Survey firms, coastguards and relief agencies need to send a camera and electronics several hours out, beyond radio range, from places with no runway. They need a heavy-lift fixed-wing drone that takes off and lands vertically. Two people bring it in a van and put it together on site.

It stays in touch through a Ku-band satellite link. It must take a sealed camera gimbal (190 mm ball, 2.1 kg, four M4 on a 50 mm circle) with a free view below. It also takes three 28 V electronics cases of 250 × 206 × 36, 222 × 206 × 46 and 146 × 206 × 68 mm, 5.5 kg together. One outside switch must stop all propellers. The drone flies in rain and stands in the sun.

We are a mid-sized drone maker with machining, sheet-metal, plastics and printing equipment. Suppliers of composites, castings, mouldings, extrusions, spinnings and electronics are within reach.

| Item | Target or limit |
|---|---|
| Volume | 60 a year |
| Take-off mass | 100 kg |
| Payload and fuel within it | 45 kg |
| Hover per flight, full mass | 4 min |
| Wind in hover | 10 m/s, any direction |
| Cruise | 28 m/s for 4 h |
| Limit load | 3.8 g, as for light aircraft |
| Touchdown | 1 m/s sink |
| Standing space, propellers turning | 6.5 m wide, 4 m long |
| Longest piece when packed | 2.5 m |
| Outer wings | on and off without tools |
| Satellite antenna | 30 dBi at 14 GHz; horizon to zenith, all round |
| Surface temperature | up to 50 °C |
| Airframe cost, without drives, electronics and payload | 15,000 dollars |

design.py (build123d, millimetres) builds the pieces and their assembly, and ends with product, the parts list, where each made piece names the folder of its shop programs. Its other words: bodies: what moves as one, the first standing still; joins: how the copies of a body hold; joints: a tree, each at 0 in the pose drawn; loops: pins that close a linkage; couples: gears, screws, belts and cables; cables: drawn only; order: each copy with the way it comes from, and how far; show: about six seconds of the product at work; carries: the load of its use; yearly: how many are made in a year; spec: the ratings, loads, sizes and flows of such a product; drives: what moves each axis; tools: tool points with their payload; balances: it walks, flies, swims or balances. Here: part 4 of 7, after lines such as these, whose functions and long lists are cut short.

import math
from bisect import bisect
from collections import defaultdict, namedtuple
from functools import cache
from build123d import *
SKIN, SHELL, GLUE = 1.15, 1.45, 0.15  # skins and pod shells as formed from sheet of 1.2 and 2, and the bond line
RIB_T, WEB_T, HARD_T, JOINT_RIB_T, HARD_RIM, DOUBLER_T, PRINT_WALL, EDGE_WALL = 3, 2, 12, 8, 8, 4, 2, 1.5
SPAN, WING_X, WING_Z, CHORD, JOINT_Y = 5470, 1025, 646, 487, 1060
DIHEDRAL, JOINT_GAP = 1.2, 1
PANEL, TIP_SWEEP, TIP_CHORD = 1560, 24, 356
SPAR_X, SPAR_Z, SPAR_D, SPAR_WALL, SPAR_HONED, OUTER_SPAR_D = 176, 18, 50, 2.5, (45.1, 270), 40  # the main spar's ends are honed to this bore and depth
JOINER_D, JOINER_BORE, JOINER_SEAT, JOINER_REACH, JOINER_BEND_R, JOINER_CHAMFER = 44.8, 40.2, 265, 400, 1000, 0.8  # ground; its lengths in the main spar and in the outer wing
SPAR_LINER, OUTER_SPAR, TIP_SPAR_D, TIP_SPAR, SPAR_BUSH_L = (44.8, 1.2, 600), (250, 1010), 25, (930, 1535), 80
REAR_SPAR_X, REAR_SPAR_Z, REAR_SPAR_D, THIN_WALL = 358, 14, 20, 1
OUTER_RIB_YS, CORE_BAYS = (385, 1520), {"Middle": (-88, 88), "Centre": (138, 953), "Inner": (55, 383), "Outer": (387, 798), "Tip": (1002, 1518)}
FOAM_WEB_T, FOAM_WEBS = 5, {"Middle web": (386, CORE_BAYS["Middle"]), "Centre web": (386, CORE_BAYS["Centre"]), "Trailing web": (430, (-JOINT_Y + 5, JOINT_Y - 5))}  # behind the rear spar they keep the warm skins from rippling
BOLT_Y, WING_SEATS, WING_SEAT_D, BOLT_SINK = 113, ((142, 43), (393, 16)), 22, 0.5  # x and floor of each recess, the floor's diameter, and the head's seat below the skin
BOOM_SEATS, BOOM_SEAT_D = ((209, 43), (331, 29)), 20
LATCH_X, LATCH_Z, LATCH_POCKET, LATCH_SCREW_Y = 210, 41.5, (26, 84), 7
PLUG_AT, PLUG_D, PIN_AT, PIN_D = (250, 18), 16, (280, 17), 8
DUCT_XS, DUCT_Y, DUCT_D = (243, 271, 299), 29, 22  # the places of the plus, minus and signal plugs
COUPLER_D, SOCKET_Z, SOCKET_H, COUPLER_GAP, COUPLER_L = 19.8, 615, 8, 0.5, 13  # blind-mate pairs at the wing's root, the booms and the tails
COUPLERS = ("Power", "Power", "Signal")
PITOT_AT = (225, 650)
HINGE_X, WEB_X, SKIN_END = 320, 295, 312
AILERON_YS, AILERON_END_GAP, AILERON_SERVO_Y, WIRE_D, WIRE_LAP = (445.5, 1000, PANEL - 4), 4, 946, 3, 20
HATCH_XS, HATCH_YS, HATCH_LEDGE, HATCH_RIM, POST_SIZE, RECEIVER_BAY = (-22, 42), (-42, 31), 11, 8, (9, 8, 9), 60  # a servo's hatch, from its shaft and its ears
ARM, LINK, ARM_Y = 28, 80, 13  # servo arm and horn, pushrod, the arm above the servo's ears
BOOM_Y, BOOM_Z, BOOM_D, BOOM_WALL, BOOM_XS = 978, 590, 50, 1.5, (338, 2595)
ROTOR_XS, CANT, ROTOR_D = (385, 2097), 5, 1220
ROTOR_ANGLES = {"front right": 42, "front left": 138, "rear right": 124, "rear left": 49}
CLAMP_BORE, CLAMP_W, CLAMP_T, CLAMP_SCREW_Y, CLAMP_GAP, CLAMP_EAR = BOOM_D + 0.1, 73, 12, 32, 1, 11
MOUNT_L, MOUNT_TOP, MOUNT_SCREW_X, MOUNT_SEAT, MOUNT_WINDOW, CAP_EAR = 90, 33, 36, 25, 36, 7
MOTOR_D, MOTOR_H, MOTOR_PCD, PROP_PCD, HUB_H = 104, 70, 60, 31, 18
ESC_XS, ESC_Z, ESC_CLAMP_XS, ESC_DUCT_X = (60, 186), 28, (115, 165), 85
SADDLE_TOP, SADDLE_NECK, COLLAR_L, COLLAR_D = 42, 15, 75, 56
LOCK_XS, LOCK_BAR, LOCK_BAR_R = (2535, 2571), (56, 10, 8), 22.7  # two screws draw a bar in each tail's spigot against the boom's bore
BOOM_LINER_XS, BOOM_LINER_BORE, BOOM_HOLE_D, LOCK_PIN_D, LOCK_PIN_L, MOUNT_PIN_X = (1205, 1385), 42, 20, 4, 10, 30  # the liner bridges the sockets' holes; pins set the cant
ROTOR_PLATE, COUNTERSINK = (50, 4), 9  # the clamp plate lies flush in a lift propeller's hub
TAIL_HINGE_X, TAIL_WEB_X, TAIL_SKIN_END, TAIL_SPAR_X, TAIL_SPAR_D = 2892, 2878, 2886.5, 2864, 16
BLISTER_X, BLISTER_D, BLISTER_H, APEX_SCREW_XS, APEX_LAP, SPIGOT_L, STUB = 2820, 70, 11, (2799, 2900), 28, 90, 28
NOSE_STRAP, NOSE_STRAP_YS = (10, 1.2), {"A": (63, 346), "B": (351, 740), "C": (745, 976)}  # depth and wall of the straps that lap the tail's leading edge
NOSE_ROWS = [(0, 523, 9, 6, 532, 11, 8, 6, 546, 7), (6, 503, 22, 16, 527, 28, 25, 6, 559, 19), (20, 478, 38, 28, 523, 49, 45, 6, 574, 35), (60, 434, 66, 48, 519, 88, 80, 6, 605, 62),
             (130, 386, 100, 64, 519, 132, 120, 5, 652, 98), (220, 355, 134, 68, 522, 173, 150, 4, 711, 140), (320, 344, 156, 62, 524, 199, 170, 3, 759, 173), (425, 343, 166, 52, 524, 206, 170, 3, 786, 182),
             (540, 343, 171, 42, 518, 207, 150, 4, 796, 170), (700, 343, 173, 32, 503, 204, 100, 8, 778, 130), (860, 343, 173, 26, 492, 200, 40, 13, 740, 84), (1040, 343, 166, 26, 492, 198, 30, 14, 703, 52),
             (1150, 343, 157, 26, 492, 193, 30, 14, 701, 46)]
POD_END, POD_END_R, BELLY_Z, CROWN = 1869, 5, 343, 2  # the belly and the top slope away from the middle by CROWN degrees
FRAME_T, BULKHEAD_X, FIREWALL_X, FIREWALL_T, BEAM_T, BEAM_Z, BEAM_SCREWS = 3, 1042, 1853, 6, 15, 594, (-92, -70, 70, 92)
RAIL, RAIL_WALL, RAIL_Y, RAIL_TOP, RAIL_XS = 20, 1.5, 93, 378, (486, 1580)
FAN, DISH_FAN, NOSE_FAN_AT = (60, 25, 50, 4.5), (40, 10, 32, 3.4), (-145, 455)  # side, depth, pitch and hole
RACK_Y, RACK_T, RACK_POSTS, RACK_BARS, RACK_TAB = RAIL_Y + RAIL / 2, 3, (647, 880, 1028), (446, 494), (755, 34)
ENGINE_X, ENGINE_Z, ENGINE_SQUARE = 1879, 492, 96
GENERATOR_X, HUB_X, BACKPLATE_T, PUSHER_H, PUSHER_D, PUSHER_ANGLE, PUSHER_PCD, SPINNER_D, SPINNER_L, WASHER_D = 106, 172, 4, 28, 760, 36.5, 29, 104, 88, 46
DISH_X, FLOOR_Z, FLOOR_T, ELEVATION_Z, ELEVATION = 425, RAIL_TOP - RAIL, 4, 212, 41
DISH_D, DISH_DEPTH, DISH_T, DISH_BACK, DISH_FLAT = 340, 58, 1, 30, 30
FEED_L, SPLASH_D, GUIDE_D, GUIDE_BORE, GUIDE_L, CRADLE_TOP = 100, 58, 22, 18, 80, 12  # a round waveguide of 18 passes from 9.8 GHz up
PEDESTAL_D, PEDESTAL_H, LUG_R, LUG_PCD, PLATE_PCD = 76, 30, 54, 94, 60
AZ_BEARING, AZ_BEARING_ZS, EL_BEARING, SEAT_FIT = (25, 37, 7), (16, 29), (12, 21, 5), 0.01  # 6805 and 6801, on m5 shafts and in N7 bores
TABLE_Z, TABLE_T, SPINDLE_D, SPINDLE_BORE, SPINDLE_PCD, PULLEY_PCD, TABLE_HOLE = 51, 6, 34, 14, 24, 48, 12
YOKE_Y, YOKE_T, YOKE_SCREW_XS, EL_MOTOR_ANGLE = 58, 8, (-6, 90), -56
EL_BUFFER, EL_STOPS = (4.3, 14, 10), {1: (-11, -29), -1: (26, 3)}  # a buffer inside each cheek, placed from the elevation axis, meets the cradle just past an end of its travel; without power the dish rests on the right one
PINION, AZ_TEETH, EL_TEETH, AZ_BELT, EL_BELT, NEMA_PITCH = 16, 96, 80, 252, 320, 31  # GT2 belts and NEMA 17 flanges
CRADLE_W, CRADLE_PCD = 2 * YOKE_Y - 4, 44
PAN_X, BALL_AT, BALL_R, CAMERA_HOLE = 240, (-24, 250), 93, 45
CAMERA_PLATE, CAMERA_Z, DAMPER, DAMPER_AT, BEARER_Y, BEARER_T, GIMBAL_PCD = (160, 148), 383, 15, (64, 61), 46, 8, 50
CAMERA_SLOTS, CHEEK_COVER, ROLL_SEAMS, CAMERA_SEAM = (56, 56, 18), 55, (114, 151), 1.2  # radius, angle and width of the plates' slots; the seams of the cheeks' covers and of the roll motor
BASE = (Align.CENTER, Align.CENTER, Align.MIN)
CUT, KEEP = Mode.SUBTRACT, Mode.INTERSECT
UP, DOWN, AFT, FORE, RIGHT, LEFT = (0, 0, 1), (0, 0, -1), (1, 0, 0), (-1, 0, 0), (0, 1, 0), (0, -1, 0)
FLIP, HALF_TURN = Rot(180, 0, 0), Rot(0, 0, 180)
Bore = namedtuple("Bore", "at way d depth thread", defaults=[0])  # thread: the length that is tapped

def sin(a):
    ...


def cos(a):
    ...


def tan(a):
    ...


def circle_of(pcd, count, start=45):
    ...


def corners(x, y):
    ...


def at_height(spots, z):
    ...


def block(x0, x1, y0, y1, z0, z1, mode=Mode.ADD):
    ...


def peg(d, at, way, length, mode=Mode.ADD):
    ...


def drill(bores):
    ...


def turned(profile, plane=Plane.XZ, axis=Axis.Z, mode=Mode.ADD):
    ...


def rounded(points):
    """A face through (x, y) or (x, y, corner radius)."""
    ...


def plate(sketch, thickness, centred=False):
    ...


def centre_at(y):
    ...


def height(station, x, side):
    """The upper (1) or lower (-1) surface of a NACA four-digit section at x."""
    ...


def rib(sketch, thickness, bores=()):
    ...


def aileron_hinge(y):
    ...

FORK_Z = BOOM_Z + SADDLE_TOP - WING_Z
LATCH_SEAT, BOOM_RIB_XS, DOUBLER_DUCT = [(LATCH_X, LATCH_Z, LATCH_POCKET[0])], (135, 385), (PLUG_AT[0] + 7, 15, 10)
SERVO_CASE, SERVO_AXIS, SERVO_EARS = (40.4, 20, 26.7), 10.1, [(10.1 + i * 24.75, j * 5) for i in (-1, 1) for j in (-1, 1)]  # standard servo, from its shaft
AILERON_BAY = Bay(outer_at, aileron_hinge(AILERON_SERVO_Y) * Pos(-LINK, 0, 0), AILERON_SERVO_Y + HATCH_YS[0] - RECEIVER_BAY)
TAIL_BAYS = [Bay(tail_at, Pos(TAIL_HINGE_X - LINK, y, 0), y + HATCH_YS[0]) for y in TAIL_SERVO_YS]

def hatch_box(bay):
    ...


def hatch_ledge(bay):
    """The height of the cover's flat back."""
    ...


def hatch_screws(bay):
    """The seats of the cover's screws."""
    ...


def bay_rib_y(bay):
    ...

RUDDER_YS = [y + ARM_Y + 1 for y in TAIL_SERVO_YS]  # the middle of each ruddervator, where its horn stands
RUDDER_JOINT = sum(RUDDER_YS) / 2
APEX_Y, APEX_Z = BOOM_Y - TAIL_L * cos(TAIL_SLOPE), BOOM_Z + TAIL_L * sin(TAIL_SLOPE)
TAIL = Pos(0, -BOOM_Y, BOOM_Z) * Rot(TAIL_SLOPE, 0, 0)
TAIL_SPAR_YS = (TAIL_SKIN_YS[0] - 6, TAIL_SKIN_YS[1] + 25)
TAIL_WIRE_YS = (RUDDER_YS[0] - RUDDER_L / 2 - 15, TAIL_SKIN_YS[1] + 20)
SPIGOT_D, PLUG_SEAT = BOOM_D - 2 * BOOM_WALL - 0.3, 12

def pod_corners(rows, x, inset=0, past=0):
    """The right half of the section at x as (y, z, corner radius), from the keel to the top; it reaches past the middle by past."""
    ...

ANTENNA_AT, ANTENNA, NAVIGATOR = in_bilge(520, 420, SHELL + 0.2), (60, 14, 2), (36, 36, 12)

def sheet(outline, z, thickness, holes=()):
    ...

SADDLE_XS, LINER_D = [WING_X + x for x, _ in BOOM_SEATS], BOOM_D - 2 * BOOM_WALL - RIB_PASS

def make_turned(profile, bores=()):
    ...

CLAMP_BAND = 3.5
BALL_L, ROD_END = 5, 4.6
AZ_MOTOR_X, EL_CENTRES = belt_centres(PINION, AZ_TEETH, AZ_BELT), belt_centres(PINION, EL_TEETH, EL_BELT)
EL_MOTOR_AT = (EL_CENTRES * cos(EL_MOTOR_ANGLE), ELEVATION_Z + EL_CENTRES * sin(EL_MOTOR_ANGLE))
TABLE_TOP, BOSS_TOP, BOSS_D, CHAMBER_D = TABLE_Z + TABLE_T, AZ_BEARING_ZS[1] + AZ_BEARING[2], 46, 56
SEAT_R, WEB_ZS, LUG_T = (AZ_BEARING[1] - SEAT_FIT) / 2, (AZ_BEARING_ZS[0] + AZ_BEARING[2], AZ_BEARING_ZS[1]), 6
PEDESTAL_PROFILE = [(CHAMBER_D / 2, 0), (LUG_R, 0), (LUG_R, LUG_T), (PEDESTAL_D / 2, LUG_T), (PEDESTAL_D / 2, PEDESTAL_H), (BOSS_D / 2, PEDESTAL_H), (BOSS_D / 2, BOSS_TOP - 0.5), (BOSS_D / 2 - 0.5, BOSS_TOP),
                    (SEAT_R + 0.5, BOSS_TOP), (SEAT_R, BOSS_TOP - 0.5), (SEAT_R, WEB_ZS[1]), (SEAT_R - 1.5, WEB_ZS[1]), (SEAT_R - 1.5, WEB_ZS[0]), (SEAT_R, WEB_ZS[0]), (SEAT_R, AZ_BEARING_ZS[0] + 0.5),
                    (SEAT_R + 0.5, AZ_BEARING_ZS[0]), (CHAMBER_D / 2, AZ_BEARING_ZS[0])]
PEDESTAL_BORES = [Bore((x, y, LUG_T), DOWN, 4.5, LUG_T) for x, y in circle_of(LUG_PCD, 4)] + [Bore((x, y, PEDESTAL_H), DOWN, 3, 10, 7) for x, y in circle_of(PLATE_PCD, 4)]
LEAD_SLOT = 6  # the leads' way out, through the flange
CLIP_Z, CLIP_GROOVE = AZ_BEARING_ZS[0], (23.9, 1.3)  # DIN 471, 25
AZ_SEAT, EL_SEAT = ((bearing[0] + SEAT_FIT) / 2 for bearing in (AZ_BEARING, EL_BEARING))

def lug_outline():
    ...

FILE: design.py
def make_pedestal():
    with BuildPart() as pedestal:
        turned(PEDESTAL_PROFILE)
        with BuildSketch():
            Circle(LUG_R + 5)
            add(lug_outline(), mode=CUT)
        extrude(amount=LUG_T, mode=CUT)
        block(-LEAD_SLOT / 2, LEAD_SLOT / 2, 0, LUG_R, 0, LEAD_SLOT, CUT)
        drill(PEDESTAL_BORES)
    return pedestal.part


NEMA_HOLES = corners(NEMA_PITCH / 2, NEMA_PITCH / 2)
NEMA_SCREW_D, NEMA_PILOT_D = 4.2, 23.4  # each motor shifts 0.6 either way, to set its belt


def make_motor_plate():
    with BuildSketch() as outline:
        Circle(PEDESTAL_D / 2)
        with Locations((AZ_MOTOR_X / 2 + 11, 0)):
            RectangleRounded(AZ_MOTOR_X + 22, 44, 4)
    return sheet(outline.sketch, PEDESTAL_H, 3, [(BOSS_D + 0.3, [(0, 0)]), (NEMA_PILOT_D, [(AZ_MOTOR_X, 0)]), (3.4, circle_of(PLATE_PCD, 4)), (NEMA_SCREW_D, [(AZ_MOTOR_X + x, y) for x, y in NEMA_HOLES])])


YOKE_SCREWS = [(x, s * (YOKE_Y + YOKE_T / 2)) for x in YOKE_SCREW_XS for s in (1, -1)]
TABLE_BORES = [Bore((x, y, TABLE_TOP), DOWN, 3.4, TABLE_T) for x, y in circle_of(SPINDLE_PCD, 4) + circle_of(PULLEY_PCD, 3, 0)]
YOKE_BORES = [Bore((x, y, TABLE_Z), UP, 4.5, TABLE_T) for x, y in YOKE_SCREWS]


def make_turntable():
    half = [(-22, 30, 20), (-22, YOKE_Y + YOKE_T + 2, 6), (60, YOKE_Y + YOKE_T + 6, 40), (114, 98, 10), (114, 50, 10), (100, 36, 10)]
    with BuildSketch() as outline:
        add(rounded([(-44, 0, 36)] + half + [(x, -y, r) for x, y, r in half[::-1]]))
        with Locations((64, 0)):
            RectangleRounded(48, 70, 12, mode=CUT)
    with BuildPart() as table:
        add(sheet(outline.sketch, TABLE_Z, TABLE_T, [(TABLE_HOLE, [(0, 0)])]))
        drill(TABLE_BORES)
        with Locations(*[Plane((x, y, TABLE_Z), z_dir=DOWN) for x, y in YOKE_SCREWS]):
            CounterSinkHole(2.25, COUNTERSINK / 2, TABLE_T, 90)
    return table.part


YOKE_OUTLINE = [(-18, TABLE_TOP), (108, TABLE_TOP), (112, ELEVATION_Z - 22, 40), (-22, ELEVATION_Z + 34, 22)]
YOKE_WINDOW = [(0, TABLE_TOP + 20, 8), (28, TABLE_TOP + 20, 8), (22, ELEVATION_Z - 62, 8), (-4, ELEVATION_Z - 56, 8)]
YOKE_BAY = [(46, TABLE_TOP + 20, 8), (92, TABLE_TOP + 20, 8), (94, ELEVATION_Z - 37, 8), (44, ELEVATION_Z - 17, 8)]  # a second window in the cheek without a motor
YOKE_TAPS = [Bore((x, 0, TABLE_TOP), UP, 4, 14, 11) for x in YOKE_SCREW_XS]
COVER_SCREWS = [(84, 168), (40, TABLE_TOP + 14)]
READER_X, READER_PITCH = 23, 12


def yoke_holes(hand):
    """Plain and tapped holes through a cheek: the left one carries the motor and the belt's cover."""
    if hand > 0:
        return [], [(READER_X, ELEVATION_Z + s * READER_PITCH / 2) for s in (1, -1)]
    return [(EL_MOTOR_AT[0] + x, EL_MOTOR_AT[1] + z) for x, z in NEMA_HOLES], COVER_SCREWS


def stop_tap(hand):
    """Takes the buffer's screw, from the cheek's inner face."""
    x, z = EL_STOPS[hand]
    return Bore((x, -hand * YOKE_T / 2, ELEVATION_Z + z), (0, hand, 0), 4, YOKE_T, YOKE_T)


def yoke_taps(hand):
    return YOKE_TAPS + [stop_tap(hand)] + [Bore((x, hand * YOKE_T / 2, z), (0, -hand, 0), 3, YOKE_T, YOKE_T) for x, z in yoke_holes(hand)[1]]


def yoke_bores(hand):
    return [Bore((x, YOKE_T / 2, z), LEFT, NEMA_SCREW_D, YOKE_T) for x, z in yoke_holes(hand)[0]] + yoke_taps(hand)


def make_yoke_cheek(hand):
    with BuildPart() as cheek:
        with BuildSketch(Plane.XZ):
            add(rounded(YOKE_OUTLINE))
            add(rounded(YOKE_WINDOW), mode=CUT)
            with Locations((0, ELEVATION_Z)):
                Circle(EL_BEARING[1] / 2 - 1.5, mode=CUT)
            if hand > 0:
                add(rounded(YOKE_BAY), mode=CUT)
            else:
                with Locations(EL_MOTOR_AT):
                    Circle(NEMA_PILOT_D / 2, mode=CUT)
        extrude(amount=YOKE_T / 2, both=True)
        peg(EL_BEARING[1] - SEAT_FIT, (0, hand * YOKE_T / 2, ELEVATION_Z), (0, -hand, 0), EL_BEARING[2], CUT)
        drill(yoke_bores(hand))
    return cheek.part


COVER_H = 22


def make_belt_cover():
    def outline(grow):
        with BuildSketch() as shape:
            with Locations((0, ELEVATION_Z)):
                Circle(29 + grow)
            with Locations(EL_MOTOR_AT):
                Circle(27 + grow)
            with Locations((EL_MOTOR_AT[0] / 2, (ELEVATION_Z + EL_MOTOR_AT[1]) / 2)):
                Rectangle(EL_CENTRES, 2 * (26 + grow), rotation=EL_MOTOR_ANGLE)
        return Plane.XZ * shape.sketch

    with BuildPart() as cover:
        extrude(outline(2), COVER_H)
        with BuildSketch(Plane.XZ):
            for x, z in COVER_SCREWS:
                with Locations(((x + EL_MOTOR_AT[0]) / 2, (z + EL_MOTOR_AT[1]) / 2)):
                    SlotCenterToCenter(math.dist((x, z), EL_MOTOR_AT), 12, rotation=math.degrees(math.atan2(z - EL_MOTOR_AT[1], x - EL_MOTOR_AT[0])))
        extrude(amount=3)
        with BuildSketch(Plane.XZ.offset(COVER_H)):
            with Locations((50, ELEVATION_Z - 70)):
                RectangleRounded(50, 46, 3, rotation=ELEVATION)
        extrude(amount=3)
        extrude(outline(0), COVER_H - 2, mode=CUT)
        drill(Bore((x, 0, z), LEFT, 3.4, 3) for x, z in COVER_SCREWS)
    return cover.part


EL_SHAFT_L, EL_SHAFT_FROM = 2 * (YOKE_Y + YOKE_T) + 30, -YOKE_Y - YOKE_T - 18
EL_PIN_YS = (-44, 44)
EL_SHAFT_BORES = [Bore((EL_SEAT, 0, y - EL_SHAFT_FROM), FORE, 4, 2 * EL_SEAT, 2 * EL_SEAT) for y in EL_PIN_YS]
CENTRE_HOLE = 2.2  # deep, 60 degrees
EL_SHAFT_END = [(0, CENTRE_HOLE), (CENTRE_HOLE * tan(30), 0), (EL_SEAT - 0.5, 0), (EL_SEAT, 0.5)]
EL_SHAFT_PROFILE = EL_SHAFT_END + [(r, EL_SHAFT_L - z) for r, z in EL_SHAFT_END[::-1]]


CRADLE_UNDERSIDE, GUIDE_HOLE, DISH_RUN = DISH_BACK - CRADLE_TOP, GUIDE_D + 0.4, DISH_D / 2 - DISH_FLAT


def make_cradle():
    """Carries the reflector on its top and the transceiver between its legs; z is the dish's axis, y the elevation shaft."""
    inner = EL_PIN_YS[1] - 10
    with BuildPart() as cradle:
        with BuildSketch(Plane.XZ):
            add(rounded([(-12, -12, 11), (12, -12, 11), (24, CRADLE_UNDERSIDE), (24, DISH_BACK), (-24, DISH_BACK), (-24, CRADLE_UNDERSIDE)]))
        extrude(amount=CRADLE_W / 2, both=True)
        block(-30, 30, -inner, inner, -20, CRADLE_UNDERSIDE, CUT)
        for s in (1, -1):
            peg(14, (0, s * CRADLE_W / 2, 0), (0, s, 0), YOKE_Y + YOKE_T - EL_BEARING[2] - CRADLE_W / 2 - 0.1)
            peg(4.5, (0, s * EL_PIN_YS[1], 0), DOWN, 14, CUT)
            peg(8, (0, s * EL_PIN_YS[1], -9), DOWN, 5, CUT)
        peg(EL_BEARING[0] + 0.2, (0, -CRADLE_W, 0), RIGHT, 2 * CRADLE_W, CUT)
        peg(GUIDE_HOLE, (0, 0, 0), UP, DISH_BACK, CUT)
        drill(Bore((x, y, DISH_BACK), DOWN, 4.5, CRADLE_TOP) for x, y in circle_of(CRADLE_PCD, 4))
    return cradle.part


def dish_profile():
    """The reflector's hollow face, (r, z) from the middle: a flat for the feed, then a parabola whose ring focus lies 84 above the flat's edge, under the splash plate's rim."""
    return [(DISH_FLAT + DISH_RUN * k / 14, DISH_DEPTH * (k / 14) ** 2) for k in range(15)]


DISH_BORES = [Bore((x, y, 0), DOWN, 4.5, DISH_T) for x, y in circle_of(CRADLE_PCD, 4)]


def make_reflector():
    face = dish_profile()
    slopes = [math.atan(2 * DISH_DEPTH * (r - DISH_FLAT) / DISH_RUN**2) for r, _ in face]
    back = [(r + DISH_T * math.sin(a), z - DISH_T * math.cos(a)) for (r, z), a in zip(face, slopes)]
    with BuildPart() as reflector:
        with BuildSketch(Plane.XZ):
            with BuildLine():
                Spline(*face)
                Line(face[-1], back[-1])
                Spline(*back[::-1])
                Polyline(back[0], (GUIDE_HOLE / 2, back[0][1]), (GUIDE_HOLE / 2, 0), face[0])
            make_face()
        revolve(axis=Axis.Z)
        drill(DISH_BORES)
    return reflector.part


# The feed is an open guide from the transceiver's port; a lens in its mouth carries the splash plate, which lights the reflector
GUIDE_START, FEED_FLANGE, SPLASH_T, SPLASH_CONE, LENS_STUB = -DISH_T - CRADLE_TOP, (DISH_FLAT - 2, 8), 2, (8, 4.8), 14
FEED_PROFILE = [(GUIDE_BORE / 2, GUIDE_START), (GUIDE_D / 2 - 0.5, GUIDE_START), (GUIDE_D / 2, GUIDE_START + 0.5), (GUIDE_D / 2, 0), (FEED_FLANGE[0], 0), FEED_FLANGE, (GUIDE_D / 2, FEED_FLANGE[1]),
                (GUIDE_D / 2, GUIDE_L), (GUIDE_BORE / 2, GUIDE_L)]
FEED_BORES = [Bore((x, y, 0), UP, 4, 8, 8) for x, y in circle_of(CRADLE_PCD, 4)]
LENS_TOP, LENS_R = FEED_L - SPLASH_T, GUIDE_BORE / 2 - 0.05
LENS_PROFILE = [(0, GUIDE_L - LENS_STUB), (LENS_R - 4, GUIDE_L - LENS_STUB), (LENS_R, GUIDE_L - LENS_STUB + 4), (LENS_R, GUIDE_L), (GUIDE_D / 2, GUIDE_L), (SPLASH_D / 2, LENS_TOP - 1), (SPLASH_D / 2, LENS_TOP),
                (SPLASH_CONE[0], LENS_TOP), (0, LENS_TOP - SPLASH_CONE[1])]
SPLASH_PROFILE = [(0, LENS_TOP - SPLASH_CONE[1] + 0.6), (0.8, LENS_TOP - SPLASH_CONE[1] + 0.6), (SPLASH_CONE[0] - 0.2, LENS_TOP), (SPLASH_D / 2, LENS_TOP), (SPLASH_D / 2, FEED_L), (0, FEED_L)]


DISH_FAN_TAPS = [Bore((x, y, -50), UP, 3, 8, 8) for x, y in circle_of(DISH_FAN[2] * math.sqrt(2), 2, 90)]


def make_transceiver():
    with BuildPart() as radio:
        block(-22, 22, -30, 30, CRADLE_UNDERSIDE - 4, CRADLE_UNDERSIDE)
        block(-10, 10, -30, 30, -50, CRADLE_UNDERSIDE - 4)
        with Locations((0, 0, -30)), GridLocations(0, 8, 1, 8):
            Box(36, 3, 40)
        peg(EL_BEARING[0] + 4, (0, -40, 0), RIGHT, 80, CUT)
        peg(GUIDE_BORE, (0, 0, CRADLE_UNDERSIDE), DOWN, 3, CUT)  # its waveguide port
        drill(Bore((x, y, CRADLE_UNDERSIDE - z), DOWN, d, depth) for x, y in circle_of(CRADLE_PCD, 4) for z, d, depth in ((0, 4.5, 4), (4, 8, 80)))
        drill(DISH_FAN_TAPS)
    return radio.part


STEPPER_L, STEPPER_TAPS = 28, [Bore((x, y, 0), DOWN, 3, 5, 5) for x, y in NEMA_HOLES]


def make_stepper():
    with BuildPart() as motor:
        block(-21.15, 21.15, -21.15, 21.15, -STEPPER_L, 0)
        chamfer(motor.edges().filter_by(Axis.Z), 4)
        peg(22, (0, 0, 0), UP, 2)
        peg(5.1, (0, 0, 2), DOWN, 22, CUT)
        drill(STEPPER_TAPS)
    return motor.part


def make_stepper_shaft(length):
    with BuildPart() as shaft:
        peg(5, (0, 0, -19.9), UP, length + 19.9)
        block(2, 3, -3, 3, 3, length, CUT)
    return shaft.part


def make_pulley(teeth, bore, hub_d, hub_l, bores=()):
    """A flanged GT2 pulley; the belt runs about z = 0, and the hub lies below."""
    r = teeth / math.pi - 0.254
    with BuildPart() as pulley:
        with BuildSketch():
            Circle(r)
            with PolarLocations(r - 0.2, teeth):
                Circle(0.56, mode=CUT)
        extrude(amount=3.5, both=True)
        for z in (-4.5, 3.5):
            peg(2 * r + 3.3, (0, 0, z), UP, 1)
        peg(hub_d, (0, 0, -4.5), DOWN, hub_l)
        peg(bore, (0, 0, 5), DOWN, hub_l + 10, CUT)
        drill(bores)
    return pulley.part


PINION_TAP, EL_PULLEY_TAP = ([Bore((hub / 2, 0, -7.5), FORE, 3, (hub - bore) / 2 + 0.5, (hub - bore) / 2 + 0.5)] for hub, bore in ((13, 5), (24, EL_BEARING[0])))
AZ_PULLEY_TAPS = [Bore((x, -y, -6.5), UP, 3, 11, 11) for x, y in circle_of(PULLEY_PCD, 3, 0)]


def make_belt(large, centres):
    def loop(grow):
        r1, r2 = large / math.pi + grow, PINION / math.pi + grow
        a = math.degrees(math.asin((r1 - r2) / centres))
        p, q = (r1 * sin(a), r1 * cos(a)), (centres + r2 * sin(a), r2 * cos(a))
        with BuildLine() as line:
            Line(p, q)
            ThreePointArc(q, (centres + r2, 0), (q[0], -q[1]))
            Line((q[0], -q[1]), (p[0], -p[1]))
            ThreePointArc((p[0], -p[1]), (-r1, 0), p)
        return line.wire()

    return plate(Face(loop(0.7), [loop(-0.254)]), 6, centred=True)


def make_ring(bore, d, high):
    return make_turned([(bore / 2, 0), (d / 2, 0), (d / 2, high), (bore / 2, high)])


def make_bearing_ring(size, outer):
    bore, d, width = size
    split_d = bore + (d - bore) * 0.3
    return make_ring(split_d + 0.1, d, width) if outer else make_ring(bore, split_d, width)


def make_circlip():
    with BuildPart() as clip:
        add(make_ring(CLIP_GROOVE[0], 28.5, 1.2))
        block(0, 20, -2, 2, 0, 2, CUT)
    return clip.part


SLIP_RING_H = 22
READER_HOLES = [Bore((0, s * READER_PITCH / 2, 0), UP, 3.4, 10) for s in (1, -1)]


def make_slip_ring():
    with BuildPart() as stator:
        with BuildSketch():  # the arm that keeps it from turning
            Circle(CHAMBER_D / 2 - 0.05)
            Rectangle(CHAMBER_D, 12, mode=KEEP)
            Circle(12)
        extrude(amount=5)
        peg(13, (0, 0, 0), UP, SLIP_RING_H)
    return stator.part


def make_reader(size, bores=()):
    with BuildPart() as reader:
        Box(*size, align=BASE)
        drill(bores)
    return reader.part


# ---------------------------------------------------------------- nose floor and camera

FLOOR_XS = (334, 700)


def make_nose_floor():
    outline = rounded([(FLOOR_XS[0], -70, 10), (RAIL_XS[0] - 40, -RACK_Y, 40), (FLOOR_XS[1], -RACK_Y, 5), (FLOOR_XS[1], RACK_Y, 5), (RAIL_XS[0] - 40, RACK_Y, 40), (FLOOR_XS[0], 70, 10)])
    window = rounded([(x, s * 66, 16) for x, s in ((530, -1), (FLOOR_XS[1] - 14, -1), (FLOOR_XS[1] - 14, 1), (530, 1))])
    return sheet(outline - window, FLOOR_Z - FLOOR_T, FLOOR_T, [(6.1, [(DISH_X + x, y) for x, y in circle_of(LUG_PCD, 4)])])


CAMERA_FIXINGS = [(PAN_X + x, y) for x, y in corners(44, BEARER_Y)]
BEARER_BORES = [Bore((x, 0, CAMERA_Z), DOWN, 4, 10.5) for x, _ in CAMERA_FIXINGS[::2]]


def make_bearer():
    def belly(x):
        return x, pod_corners(NOSE_ROWS, x, SHELL + GLUE)[0][1] + (BEARER_Y + BEARER_T / 2) * tan(CROWN)

    front, step, end = PAN_X - 72, FLOOR_XS[0] - 6, DISH_X + 70
    with BuildSketch() as outline:
        with BuildLine():
            Spline(*[belly(front + (end - front) * k / 12) for k in range(13)])
            Polyline(belly(end), (end, FLOOR_Z - FLOOR_T), (step, FLOOR_Z - FLOOR_T), (step - 10, CAMERA_Z), (front, CAMERA_Z), belly(front))
        make_face()
    return rib(outline.sketch, BEARER_T, BEARER_BORES)


def make_camera_plate(upper):
    radius, sweep, width = CAMERA_SLOTS
    with BuildSketch() as outline:
        RectangleRounded(*CAMERA_PLATE, 4)
        with PolarLocations(0, 4):
            SlotArc(Edge.make_circle(radius, start_angle=-sweep / 2, end_angle=sweep / 2), width, mode=CUT)
    holes = [(24, [(0, 0)]), (4.5, circle_of(GIMBAL_PCD, 4))] if upper else [(76, [(0, 0)]), (3.4, [(x - PAN_X, y) for x, y in CAMERA_FIXINGS])]
    return sheet(outline.sketch, 0, RIB_T, holes + [(4.5, corners(*DAMPER_AT))])


CAP_H = 24

def make_gimbal_cap():
    with BuildPart() as cap:
        turned([(18, 0), (36, 0), (36, CAP_H - 2), (34, CAP_H), (0, CAP_H), (0, CAP_H - 3), (18, CAP_H - 3)])
        drill(Bore((x, y, z), UP, d, CAP_H) for x, y in circle_of(GIMBAL_PCD, 4) for z, d in ((0, 4.5), (5, 8)))
        peg(10, (0, 0, 10), RIGHT, 40, CUT)
    return cap.part


GIMBAL_TOP, PAN_Z, CHEEK_Y = CAMERA_Z + RIB_T + DAMPER, 366, 62
GIMBAL_TAPS = [Bore((x, y, GIMBAL_TOP), DOWN, 4, 9, 9) for x, y in circle_of(GIMBAL_PCD, 4)]


def make_gimbal_base():
    return make_turned([(10.05, PAN_Z), (32, PAN_Z), (32, GIMBAL_TOP), (0, GIMBAL_TOP), (0, PAN_Z + 20), (10.05, PAN_Z + 20)], GIMBAL_TAPS)


def make_gimbal_yoke():
    x, z = BALL_AT
    with BuildPart() as yoke:
        peg(60, (0, 0, z), UP, PAN_Z - 0.1 - z)
        peg(20, (0, 0, PAN_Z - 1), UP, 20.9)
        extrude(Plane.XZ * rounded([(0, 338), (120, 338, 30), (150, z + 10), (126, z + 10), (108, 318, 14), (0, 318)]), 14, both=True)
        peg(52, (104, 0, z), AFT, 52)
        peg(44, (156, 0, z), AFT, 6)
        extrude(Pos(0, 0, z) * rounded([(x, -CHEEK_Y - 8), (76, -CHEEK_Y - 8, 26), (104, -24), (104, 24), (76, CHEEK_Y + 8, 26), (x, CHEEK_Y + 8)]), 22, both=True)
        with Locations((x, 0, z)):
            Sphere(BALL_R + 1, mode=CUT)
            Sphere(BALL_R + 2, rotation=(90, 0, 0))
            Cylinder(BALL_R + 4, 2 * CHEEK_Y + 0.2, rotation=(90, 0, 0), mode=CUT)
        peg(20, (x, -BALL_R + 8, z), RIGHT, 2 * BALL_R - 16, CUT)
        with BuildSketch(Plane((x, 0, z + CHEEK_COVER))):
            Circle(BALL_R)
            Circle(math.sqrt((BALL_R + 2) ** 2 - CHEEK_COVER ** 2) - 2 * CAMERA_SEAM, mode=CUT)
        extrude(amount=CAMERA_SEAM, mode=CUT)
        with BuildSketch(*[Plane((u, 0, z), z_dir=AFT) for u in ROLL_SEAMS]):
            Circle(27)
            Circle(26 - CAMERA_SEAM, mode=CUT)
        extrude(amount=CAMERA_SEAM, mode=CUT)
        for s in (1, -1):  # the cheeks' sunk screws
            drill(Bore((x + u, s * 100, z + v), (0, -s, 0), 4, depth) for u, v, depth in ((0, 0, 7), *((u, v, 25) for u, v in circle_of(110, 3, 90))))
    return yoke.part


def make_camera_ball():
    with BuildPart() as ball:
        Sphere(BALL_R, rotation=(90, 0, 0))
        block(-BALL_R, BALL_R, -CHEEK_Y, CHEEK_Y, -BALL_R, BALL_R, KEEP)
        rim = math.sqrt(BALL_R ** 2 - CHEEK_Y ** 2) - 2 * CAMERA_SEAM
        for s in (1, -1):  # the seam along each cheek
            turned([(rim, s * CHEEK_Y), (rim, s * (CHEEK_Y - 2 * CAMERA_SEAM)), (BALL_R, s * (CHEEK_Y - 2 * CAMERA_SEAM)), (BALL_R, s * CHEEK_Y)], Plane.XY, Axis.Y, CUT)
        with BuildSketch(Plane.YZ.offset(-84)):  # the hood round the windows
            Ellipse(48, 62)
        extrude(amount=40)
        block(-100, -84, -60, 60, -70, 70, CUT)
        for y, z, d in ((-8, 18, 56), (16, -32, 30), (-20, -32, 22)):
            peg(d, (-84, y, z), AFT, 3, CUT)
        peg(19.9, (0, -BALL_R + 9, 0), RIGHT, 2 * BALL_R - 18)
    return ball.part


# ---------------------------------------------------------------- standard parts

HEADS = {"ISO4762": {3: (5.5, 3, 2.5), 4: (7, 4, 3), 5: (8.5, 5, 4), 6: (10, 6, 5)}, "ISO7380": {3: (5.7, 1.65, 2), 4: (7.6, 2.2, 2.5), 5: (9.5, 2.75, 3), 6: (10.5, 3.3, 4), 8: (14, 4.4, 5)}}


def make_screw(standard, d, length):
    across, high, key = HEADS[standard][d]
    head = [(across / 2, high * 0.9), (across * 0.45, high)] if standard == "ISO4762" else [(across / 2, high * 0.15), (across * 0.45, high * 0.4), (key * 0.62, high)]
    with BuildPart() as screw:
        turned([(0, -length), (d * 0.39, -length), (d / 2, d * 0.11 - length), (d / 2, 0), (across / 2, 0), *head, (0, high)])
        with BuildSketch(Plane.XY.offset(high)):
            RegularPolygon(key / 2, 6, major_radius=False)
        extrude(amount=-high * 0.55, mode=CUT)
    return screw.part


def make_countersunk_screw(length):
    return make_turned([(0, -length), (1.6, -length), (2, 0.4 - length), (2, -2.48), (4.48, 0), (1.3, 0), (1.3, -1.8), (0, -1.8)])


def make_set_screw(d, length):
    tip_r, socket_r = {3: (1.15, 0.8), 4: (1.55, 1.05)}[d]
    return make_turned([(0, -length), (tip_r, -length), (d / 2, 0.12 * d - length), (d / 2, 0), (socket_r, 0), (socket_r, -d / 2), (0, -d / 2)])


def make_tapping_screw(length):
    return make_turned([(0, -length), (0.3, -length), (1.45, 2.3 - length), (1.45, 0), (2.75, 0), (2.75, 1.4), (1.8, 2.4), (0, 2.4)])


def make_hexagon(across, high, bore, collar=0):
    with BuildPart() as nut:
        with BuildSketch():
            RegularPolygon(across / 2, 6, major_radius=False)
        extrude(amount=high)
        if collar:
            peg(across * 0.92, (0, 0, high), UP, collar)
        peg(bore, (0, 0, 0), UP, high + collar, CUT)
    return nut.part


def make_dowel(d, length):
    return make_turned([(0, 0), (d * 0.4, 0), (d / 2, d / 10), (d / 2, length - d / 10), (d * 0.4, length), (0, length)])


def make_insert(d, length):
    return make_turned([(d / 2, -length), (d / 2 + 0.5, -length), (d / 2 + 0.5, 0), (d / 2, 0)])


SHEET_INSERT_TAP = Bore((0, 0, -5), UP, 4, 6.4, 6.4)


def make_sheet_insert():
    """Its flange is bonded behind the sheet, on z = 0."""
    return make_turned([(2, -5), (3.5, -5), (3.5, -1.2), (5, -1.2), (5, 0), (3, 0), (3, 1.4), (2, 1.4)])


def make_flanged_insert(d, wall):
    return make_turned([(d / 2, -2), (1.5 * d, -2), (1.5 * d, 0), (d / 2 + 1, 0), (d / 2 + 1, wall), (d / 2, wall)])


# ---------------------------------------------------------------- placing

PLACES, BODIES = defaultdict(list), defaultdict(list, airframe=[])
JOINS, JOINTS, LOOPS, COUPLES, DRIVES, CABLES = [], [], [], [], [], []
HANDS = {1: "right", -1: "left"}
ALONG_X, ALONG_Y = Location(Plane((0, 0, 0), x_dir=UP, z_dir=AFT)), Rot(-90, 0, 0)  # lay a piece's z along x or y


def numbers(vector, digits=4):
    return [round(v, digits) + 0 for v in vector]


class Frame:
    """A place in the aircraft, or its mirror image, and the body that its pieces move with."""

    def __init__(self, place=Location(), mirror=1, body="airframe"):
        self.place, self.mirror, self.body = place, mirror, body

    def __mul__(self, place):
        return Frame(self.place * place, self.mirror, self.body)

    def on(self, body):
        return Frame(self.place, self.mirror, body)

    def point(self, *at):
        x, y, z = (self.place * Pos(*at)).position
        return Vector(x, self.mirror * y, z)

    def way(self, way):
        return self.point(*way) - self.point(0, 0, 0)

    def put(self, name):
        PLACES[name].append(Location(Plane(self.point(0, 0, 0), x_dir=self.way(AFT), z_dir=self.way(UP))))
        BODIES[self.body].append(f"{name}-{len(PLACES[name])}")
        return BODIES[self.body][-1:]

    def each(self, name, spots, turn=Location()):
        return [copy for spot in spots for copy in (self * Pos(*spot) * turn).put(name)]

    def screws(self, name, spots, way):
        return self.each(name, spots, Location(Plane((0, 0, 0), z_dir=-Vector(way))))

    def step(self, copies, side, travel):
        return {"put": copies, "from": numbers(self.way(side)), "travel": travel}

    def screw_in(self, name, spots, way, travel=None):
        return self.step(self.screws(name, spots, way), -Vector(way), travel or SCREWS[name][2] + 2)

    def hinge(self, name, moves, at, axis, reach=None):
        JOINTS.append({"name": name, "type": "hinge", "on": self.body, "moves": moves, "at": numbers(self.point(*at)), "axis": numbers(self.way(axis) * self.mirror, 6), **({"range": list(reach)} if reach else {})})


def join(kind, firsts, seconds):
    JOINS.extend([a, b, kind] for a in firsts for b in seconds)


def drive(joint, by, rated, peak, speed):
    DRIVES.append({"joint": joint, "by": by, "rated": rated, "peak": peak, "speed": speed, "brake": False})


def group(name, first, *steps):
    return {"group": name, "steps": [{"put": first}, *steps]}


SCREWS = {f"{kind} M{d}x{length}": (standard, d, length) for kind, standard, sizes in (
    ("Button screw", "ISO7380", ((3, 6), (3, 8), (3, 12), (3, 14), (3, 16), (4, 8), (4, 10), (4, 12), (4, 16), (4, 35), (5, 8), (5, 10), (5, 12), (5, 16), (6, 20), (6, 35), (6, 40), (6, 55), (6, 70))),
    ("Cap screw", "ISO4762", ((4, 12), (4, 16), (4, 20), (4, 25), (4, 45), (5, 16), (5, 20), (5, 45), (6, 16), (6, 45), (6, 55), (6, 80))),
    ("Countersunk screw", "ISO10642", ((4, 16), (4, 25))), ("Set screw", "ISO4026", ((3, 4), (3, 6), (4, 6)))) for d, length in sizes}
SCREWS["Tapping screw"] = ("TAPPING", 2.9, 9.5)
WORLD, WING = Frame(), Frame(Pos(WING_X, 0, WING_Z))
ROD_Y, BALL_TOP = ARM_Y + 3.2, ARM_Y + 3 + BALL_L


def linkage(at, name, reach, servo="Servo", rating=(4, 6, 400), side=UP):
    """A servo and its pushrod, which turn the body `name` about the y of `at`. Gives the servo's steps and the rod's."""
    seat, arm, rod = at * Pos(-LINK, 0, 0) * ALONG_Y, f"{name} arm", f"{name} rod"
    unit = seat.put(servo) + (seat.on(arm) * Rot(0, 0, 90)).put(f"{servo} arm")
    at.hinge(f"{name} servo", arm, (-LINK, 0, 0), RIGHT, (-reach, reach))
    at.on(arm).hinge(f"{name} link", rod, (-LINK, ROD_Y, -ARM), RIGHT)
    at.hinge(name, name, (0, 0, 0), RIGHT)
    LOOPS.append({"between": [rod, name], "at": numbers(at.point(0, ROD_Y, -ARM)), "axis": numbers(at.way(RIGHT), 6)})
    drive(f"{name} servo", unit, *rating)
    fitting = [at.step(unit, side, 45), seat.screw_in("Tapping screw", at_height(SERVO_EARS, 2.5), DOWN)]
    balls = [at.on(body).each("Link ball", [(x, ARM_Y + 3, -ARM)], ALONG_Y)[0] for body, x in ((arm, -LINK), (name, 0))]
    linking = [at.step(at.on(rod).each("Pushrod", [(-LINK, ROD_Y, -ARM)], ALONG_Y) + balls, RIGHT, 10), at.on(arm).screw_in("Button screw M3x8", [(-LINK, BALL_TOP, -ARM)], LEFT)]
    if servo != "Servo":
        return fitting, linking + [at.on(name).screw_in("Button screw M3x8", [(0, BALL_TOP, -ARM)], LEFT)]
    return fitting, linking + [at.on(name).screw_in("Button screw M3x14", [(0, BALL_TOP, -ARM)], LEFT), at.step(at.on(name).screws("Lock nut M3", [(0, ARM_Y - 1, -ARM)], RIGHT), LEFT, 10)]


def servo_hatch(panel, bay, name, body, reach, rib, skin):
    """Gives the frame's steps, and those of the cover, which goes in from below with its servo once the panel is closed."""
    frame, cover = (panel.put(f"{name[0]} {piece} {name[1]}") for piece in ("frame", "cover"))
    inserts = panel.screws("Insert M3", [(x, y, hatch_ledge(bay)) for x, y, _ in hatch_screws(bay)], UP)
    fitting, linking = linkage(panel * bay.shaft * Pos(LINK, 0, 0), body, reach)
    join("press", inserts, frame)
    join("glue", frame, rib + skin)
    if bay is AILERON_BAY:
        receiver = panel.each("Navigation receiver", [NAVIGATOR_AT])
        join("glue", receiver, cover)
        fitting.append(panel.step(receiver, UP, 20))
    return ([group(f"{body} frame", frame, panel.step(inserts, DOWN, 10)), panel.step([f"@{body} frame"], DOWN, 40)],
            [group(f"{body} hatch", cover, *fitting), panel.step([f"@{body} hatch"], DOWN, 45), panel.screw_in("Button screw M3x6", hatch_screws(bay), UP), *linking])


def couplers(frame, half, y, z=SOCKET_Z):
    """The plus, minus and signal plugs or sockets in their row."""
    return [frame.each(f"{kind} {half}", [(WING_X + x, y, z)])[0] for kind, x in zip(COUPLERS, DUCT_XS)]


def outer_frame(hand):
    return Frame(WING.place * Pos(0, JOINT_Y, SPAR_Z) * Rot(DIHEDRAL, 0, 0) * Pos(0, 0, -SPAR_Z), hand)


PITOT_SLOPE = math.degrees(math.atan((height(centre_at(0), PITOT_AT[0] + 1, -1) - height(centre_at(0), PITOT_AT[0] - 1, -1)) / 2))
PITOT = Pos(*PITOT_AT, height(centre_at(0), PITOT_AT[0], -1) - GLUE / 2) * Rot(0, -PITOT_SLOPE, 0)
NAVIGATOR_AT = (sum(hatch_box(AILERON_BAY)[:2]) / 2, AILERON_BAY.start + HATCH_LEDGE + 3 + NAVIGATOR[1] / 2, hatch_ledge(AILERON_BAY))
TAIL_SOCKET_X = BOOM_XS[1] - SPIGOT_L + PLUG_SEAT - COUPLER_L - COUPLER_GAP - SOCKET_H
CORE_ENDS = {False: "nose", True: "rear"}


def fit_centre_wing():
    spar = (WING * Pos(SPAR_X, JOINT_GAP - JOINT_Y, SPAR_Z) * ALONG_Y).put("Main spar")
    rear = (WING * Pos(REAR_SPAR_X, JOINT_GAP - JOINT_Y, REAR_SPAR_Z) * ALONG_Y).put("Rear spar")
    liner = (WING * Pos(SPAR_X, -SPAR_LINER[2] / 2, SPAR_Z) * ALONG_Y).put("Spar liner")
    upper, lower, holder = WING.put("Centre skin upper"), WING.put("Centre skin lower"), WING.put("Plug holder")
    cores = [core for end in CORE_ENDS.values() for core in WING.put(f"Middle {end} core") + WING.each(f"Centre {end} core", [(0, y, 0) for y in (0, -sum(CORE_BAYS["Centre"]))])]
    cores += [copy for name, (_, ys) in FOAM_WEBS.items() for copy in WING.each(name, [(0, y, 0) for y in sorted({0, -sum(ys)})])]
    steps, fittings, inserts = [WING.step(liner, RIGHT, JOINT_Y + SPAR_LINER[2])], holder + (WING * PITOT).put("Pitot probe"), []
    join("glue", liner, spar)
    for hand in HANDS:
        side = Frame(WING.place, hand)
        ribs = side.each("Root rib", [(0, BOLT_Y, 0)]) + side.each("Boom rib", [(0, BOOM_Y, 0)]) + side.each("End rib", [(0, JOINT_Y - LATCH_SCREW_Y, 0)])
        ends = side.screws("Wing socket", [(PLUG_AT[0], JOINT_Y, PLUG_AT[1])], RIGHT) + side.each("Wing pin", [(PIN_AT[0], JOINT_Y - 12, PIN_AT[1])], ALONG_Y)
        pylon, doubler = side.each("Pylon", [(0, BOOM_Y, 0)]), side.each("Boom doubler", [(0, BOOM_Y + (HARD_T + DOUBLER_T + GLUE) / 2, 0)])
        bush = side.screws("Doubler bush", [(DOUBLER_DUCT[0], BOOM_Y + HARD_T / 2 + GLUE / 2 + DOUBLER_T, DOUBLER_DUCT[1])], LEFT)
        root_plugs, boom_plugs = (couplers(WORLD, "plug", hand * y) for y in (DUCT_Y, BOOM_Y))
        forks = WING.each("Boom fork", [(x, hand * BOOM_Y, FORK_Z) for x, _ in BOOM_SEATS], Location() if hand > 0 else HALF_TURN)
        join("glue", forks, ribs[1:2] + doubler)
        join("glue", doubler, ribs[1:2] + spar + rear)
        join("press", bush, doubler)
        join("glue", ribs, spar + rear + upper + lower)
        for a, b in ((ends, ribs[2:]), (root_plugs, holder), (boom_plugs, pylon)):
            join("glue", a, b)
        steps += [side.step(ribs[:2], RIGHT, JOINT_Y), side.step(doubler, RIGHT, 100), side.step(bush, RIGHT, 10), side.step(forks, DOWN, 40), side.step(ribs[2:], RIGHT, 30), side.step(ends, RIGHT, 30)]
        steps += [side.step(rear, LEFT, 2 * JOINT_Y)] * (hand > 0)
        fittings, inserts = fittings + pylon, inserts + root_plugs + boom_plugs
    join("glue", cores, upper + lower)
    join("glue", upper + fittings, lower)
    return group("centre wing", spar, *steps, WING.step(lower, DOWN, 70), WING.step(cores, UP, 70), WING.step(upper, UP, 70), WING.step(fittings, DOWN, 50), WING.step(inserts, DOWN, 45))


def fit_outer_wing(hand):
    side, wing = HANDS[hand], outer_frame(hand)
    aileron, turn = f"{side} aileron", Location() if hand > 0 else HALF_TURN
    joiner = (WING * Pos(SPAR_X, hand * JOINT_Y, SPAR_Z) * turn).put("Wing joiner")
    spar = wing.each("Outer spar", [(SPAR_X, OUTER_SPAR[0], SPAR_Z)], ALONG_Y)
    bush, tip_spar = (wing.each(name, [(SPAR_X, TIP_SPAR[0], SPAR_Z)], ALONG_Y) for name in ("Spar bush", "Tip spar"))
    root = wing.each("Outer root rib", [(0, LATCH_SCREW_Y, 0)])
    ribs = [wing.each(f"Outer rib {letter}", [(0, y, 0)])[0] for letter, y in zip("BE", OUTER_RIB_YS)]
    servo_rib = wing.each("Aileron servo rib", [(0, bay_rib_y(AILERON_BAY), 0)])
    cores = [wing.put(f"{bay} {end} core {side}")[0] for bay in ("Inner", "Outer", "Tip") for end in CORE_ENDS.values()]
    plug = wing.each("Wing plug", [(PLUG_AT[0], 0, PLUG_AT[1] - LATCH_SCREW_Y * tan(DIHEDRAL))], ALONG_Y)
    strip = (wing * Pos((2 * WEB_X + WEB_T) * (hand < 0), 0, 0) * turn).put("Wing web")
    lug, edge, tip = wing.each("Aileron lug", [(0, AILERON_YS[1], 0)]), wing.put(f"Trailing edge {side}"), wing.put(f"Wing tip {side}")
    wire = (wing * aileron_hinge(AILERON_YS[0] - WIRE_LAP) * ALONG_Y).put("Aileron wire")
    halves = wing.on(aileron).put(f"Inner aileron {side}") + wing.on(aileron).put(f"Outer aileron {side}")
    skins = wing.put(f"Outer skin upper {side}") + wing.put(f"Outer skin lower {side}")
    root_skin, strap = wing.put(f"Root skin lower {side}"), wing.put(f"Skin strap {side}")
    framing, covering = servo_hatch(wing, AILERON_BAY, ("Aileron servo", side), aileron, 20, servo_rib, skins[1:])
    join("glue", joiner, spar + root + ribs[:1])
    join("glue", spar, servo_rib + bush + lug)
    join("glue", tip_spar, ribs[1:] + bush)
    join("glue", root + ribs + servo_rib + lug + edge + tip, skins[:1] + strip)
    join("glue", root + ribs[:1] + edge + cores[:4] + strip + strap + skins[:1], root_skin)
    join("glue", servo_rib + lug + ribs[1:] + tip + cores[4:] + strip + strap + skins[:1], skins[1:])
    for a, b in ((plug, root), (strip + cores, skins[:1]), (wire, edge), (halves[:1], halves[1:])):
        join("glue", a, b)
    return group(f"{side} wing", joiner, wing.step(spar, RIGHT, 160), wing.step(bush, RIGHT, 90), wing.step(tip_spar, RIGHT, 90), wing.step(root + ribs + servo_rib + lug, RIGHT, PANEL),
                 wing.step(plug, LEFT, 30), *framing, wing.step(strip, AFT, 35),
                 wing.step(edge, AFT, 20), wing.step(halves[:1], AFT, 30), wing.step(halves[1:], AFT, 30), (wing * aileron_hinge(0)).step(wire, RIGHT, PANEL), wing.step(tip, RIGHT, 30),
                 group(f"{side} lower skin", root_skin, wing.step(strap, UP, 20), wing.step(skins[1:], DOWN, 20)), wing.step([f"@{side} lower skin"], DOWN, 70),
                 wing.step(cores, UP, 70), wing.step(skins[:1], UP, 70), *covering)


def plug_outer_wing(hand):
    centre, wing = Frame(WING.place * Pos(0, JOINT_Y, 0), hand), outer_frame(hand)
    latch = wing.each("Wing latch", [(LATCH_X, 0, LATCH_Z)], Location() if hand > 0 else HALF_TURN) + centre.each("Wing latch keeper", [(LATCH_X, 0, LATCH_Z)], HALF_TURN if hand > 0 else Location())
    return [centre.step([f"@{HANDS[hand]} wing"], RIGHT, JOINER_SEAT + 10), centre.step(latch, UP, 20),
            *(frame.screw_in("Button screw M4x10", [(LATCH_X, y, LATCH_Z + 2)], DOWN) for frame, y in ((wing, LATCH_SCREW_Y), (centre, -LATCH_SCREW_Y)))]


def fit_tail(hand):
    side, tail = HANDS[hand], Frame(TAIL, -hand)
    turn = FLIP if hand > 0 else Location()  # pieces that are alike above and below serve both panels
    spar, strip, edge = tail.each("Tail spar", [(TAIL_SPAR_X, TAIL_SPAR_YS[0], 0)], ALONG_Y), (tail * turn).put("Tail web"), (tail * turn).put("Tail edge")
    ribs = [tail.each(f"Tail rib {letter}", [(0, bay_rib_y(bay), 0)])[0] for letter, bay in zip("AB", TAIL_BAYS)]
    lug, wire = tail.each("Tail lug", [(TAIL_HINGE_X, RUDDER_JOINT, 0)]), tail.each("Tail wire", [(TAIL_HINGE_X, TAIL_WIRE_YS[0], 0)], ALONG_Y)
    sleeve, apex = tail.put(f"Tail sleeve {side}"), WORLD.put(f"Apex {side}")
    skins = tail.put(f"Tail skin upper {side}") + tail.put(f"Tail skin lower {side}")
    rudders, framing, covering = [], [], []
    for level, bay, rib, y in zip(("lower", "upper"), TAIL_BAYS, ribs, RUDDER_YS):
        body = f"{side} {level} ruddervator"
        rudders += tail.on(body).each("Ruddervator", [(TAIL_HINGE_X, y, 0)])
        for steps, more in zip((framing, covering), servo_hatch(tail, bay, (f"{level.capitalize()} servo", side), body, 25, [rib], skins[1:])):
            steps += more
    plug = WORLD.each("Signal plug", [(TAIL_SOCKET_X, hand * BOOM_Y, BOOM_Z)], ALONG_X)
    straps, bar = [(tail * turn).put(f"Nose strap {letter}")[0] for letter in NOSE_STRAP_YS], WORLD.each("Lock bar", [(sum(LOCK_XS) / 2, hand * BOOM_Y, BOOM_Z - LOCK_BAR_R)])
    inserts = [WORLD.step(bar, DOWN, 15)]
    if hand > 0:
        inserts.append(WORLD.step(WORLD.each("Insert M4", [(x, 0, APEX_Z) for x in APEX_SCREW_XS]), UP, 10))
        join("press", inserts[1]["put"], apex)
    join("glue", ribs + sleeve + apex + straps, skins)
    join("glue", ribs + lug + edge + skins, strip)
    for a, b in ((edge, skins + wire), (skins[:1], skins[1:]), (spar + plug + bar, sleeve)):
        join("glue", a, b)
    return group(f"{side} tail", spar, tail.step(ribs, RIGHT, 700), *framing, tail.step(strip, AFT, 20), tail.step(lug + edge, AFT, 20), tail.step(rudders, AFT, 20), tail.step(wire, RIGHT, 830),
                 tail.step(sleeve, LEFT, 40), tail.step(apex, RIGHT, 40), tail.step(skins[1:], DOWN, 50), tail.step(straps, UP, 30), tail.step(skins[:1], UP, 40), *covering, *inserts, WORLD.step(plug, FORE, 20))


def lift_frame(hand, end):
    return WORLD * Pos(ROTOR_XS[end], hand * BOOM_Y, BOOM_Z) * Rot(-hand * CANT, 0, 0)


def rotor_name(hand, end):
    return f"{('front', 'rear')[end]} {HANDS[hand]}"


def rotor_spin(hand, end):
    """1 if the rotor turns anticlockwise, seen from above; those on a diagonal turn alike."""
    return -hand if end else hand


def rotor_frame(hand, end):
    name = rotor_name(hand, end)
    return lift_frame(hand, end).on(f"{name} rotor") * Pos(0, 0, MOUNT_TOP) * Rot(0, 0, ROTOR_ANGLES[name])


def clamp_on(frame, boom, upper, xs, screw, pinned=False):
    tops, clamps = frame.each(upper, [(x, 0, 0) for x in xs]), frame.each("Tube clamp", [(x, 0, 0) for x in xs], FLIP)
    join("clamp", tops + clamps, boom)
    steps = [frame.step(tops, UP, 30), frame.step(clamps, DOWN, 30), frame.screw_in(screw, [(x, s * CLAMP_SCREW_Y, -CLAMP_EAR) for x in xs for s in (1, -1)], UP)]
    for x, clamp in zip(xs * pinned, clamps):
        pin = frame.each("Spring pin", [(x, 0, -BOOM_D / 2 - CLAMP_BAND)])
        join("press", pin, [clamp])
        steps.append(frame.step(pin, DOWN, 15))
    return steps


def fit_boom(hand):
    side, axis = HANDS[hand], WORLD * Pos(0, hand * BOOM_Y, BOOM_Z)
    boom, liner, plug, collar, holder, tail_socket = (axis.each(name, [(x, 0, 0)], ALONG_X) for name, x in (
        (f"Boom {side}", BOOM_XS[0]), ("Boom liner", BOOM_XS[0]), ("Boom plug", BOOM_XS[0]), ("Boom collar", BOOM_XS[1] - COLLAR_L), ("Socket holder", TAIL_SOCKET_X), ("Signal socket", TAIL_SOCKET_X)))
    sockets = couplers(WORLD, "socket", hand * BOOM_Y)
    join("glue", liner + plug + collar + holder + sockets, boom)
    join("glue", tail_socket, holder)
    groups = [group(f"{side} tail socket", holder, axis.step(tail_socket, AFT, 20))]
    steps = [axis.step(liner, FORE, BOOM_LINER_XS[1] - BOOM_XS[0] + 5), axis.step(plug, FORE, 20), axis.step([f"@{side} tail socket"], AFT, 130), axis.step(collar, AFT, 80), axis.step(sockets, UP, 20),
             *clamp_on(axis, boom, "Boom saddle", SADDLE_XS, "Cap screw M4x20", pinned=True)]
    for end in (0, 1):
        name, unit = rotor_name(hand, end), lift_frame(hand, end) * Rot(0, 0, 180 * end)
        mount, cap, pin, grommet = unit.put("Motor mount"), unit.put("Motor cap"), unit.each("Spring pin", [(MOUNT_PIN_X, 0, MOUNT_TOP - LOCK_PIN_L)]), unit.each("Boom grommet", [(ESC_DUCT_X, 0, 0)])
        motor = unit.each("Lift motor stator", [(0, 0, MOUNT_TOP)]) + rotor_frame(hand, end).put("Lift motor bell")
        unit.hinge(f"{name} rotor", f"{name} rotor", (0, 0, MOUNT_TOP), (0, 0, rotor_spin(hand, end)))  # the reaction torque of a diagonal pair adds to the yaw that its cant gives
        drive(f"{name} rotor", motor, 13, 25, 18600)
        join("clamp", mount + cap, boom)
        join("press", pin, mount)
        join("press", grommet, boom)
        groups.append(group(f"{name} motor", mount, unit.step(pin, UP, 15), unit.step(motor, UP, 10), unit.screw_in("Cap screw M6x16", at_height(circle_of(MOTOR_PCD, 4), MOUNT_SEAT), UP, 45)))
        saddles, clamps, screws = clamp_on(unit, boom, "Controller saddle", ESC_CLAMP_XS, "Cap screw M4x45")
        steps += [unit.step(grommet, UP, 15), unit.step([f"@{name} motor"], UP, 30), unit.step(cap, DOWN, 30), unit.screw_in("Cap screw M4x16", at_height(corners(MOUNT_SCREW_X, CLAMP_SCREW_Y), -CAP_EAR), UP),
                  saddles, unit.step(unit.put("Speed controller"), UP, 20), clamps, screws]
    return [*groups, group(f"{side} boom", boom, *steps)]


def fit_propellers():
    steps = []
    for hand in HANDS:
        for end in (0, 1):
            hub = rotor_frame(hand, end) * Pos(0, 0, MOTOR_H)
            steps += [hub.step(hub.put("Lift propeller CCW" if rotor_spin(hand, end) > 0 else "Lift propeller CW"), UP, 20), hub.step(hub.each("Rotor plate", [(0, 0, HUB_H - ROTOR_PLATE[1])]), UP, 10),
                      hub.screw_in("Countersunk screw M4x25", at_height(circle_of(PROP_PCD, 4), HUB_H), DOWN)]
    hub, top = CRANK * Pos(0, 0, HUB_X), BACKPLATE_T + PUSHER_H
    return steps + [hub.step(hub.put("Spinner backplate"), UP, 45), hub.step(hub.each("Pusher propeller", [(0, 0, BACKPLATE_T)]), UP, 45), hub.step(hub.each("Propeller washer", [(0, 0, top)]), UP, 12),
                    hub.screw_in("Cap screw M5x45", at_height(circle_of(PUSHER_PCD, 6), top + BACKPLATE_T), DOWN), hub.step(hub.each("Spinner", [(0, 0, BACKPLATE_T)]), UP, 45), hub.screw_in("Cap screw M5x20", [(0, 0, 48)], DOWN, 70)]


ENGINE = WORLD * Pos(ENGINE_X, 0, ENGINE_Z)
CRANK = ENGINE.on("pusher") * Location(Plane((0, 0, 0), x_dir=(0, -cos(PUSHER_ANGLE), sin(PUSHER_ANGLE)), z_dir=AFT))
ENGINE_HOLES = corners(ENGINE_SQUARE / 2, ENGINE_SQUARE / 2)


def mount_halves(firewall, core, side):
    """The four rubbers on one side of the firewall, with their cores."""
    rubbers, cores = (WORLD.screws(name, [(FIREWALL_X + FIREWALL_T / 2, y, ENGINE_Z + z) for y, z in ENGINE_HOLES], -Vector(side)) for name in ("Engine mount", core))
    join("press", rubbers, firewall)
    JOINS.extend([a, b, "press"] for a, b in zip(cores, rubbers))
    return [WORLD.step(rubbers, side, 25), WORLD.step(cores, side, 25)]
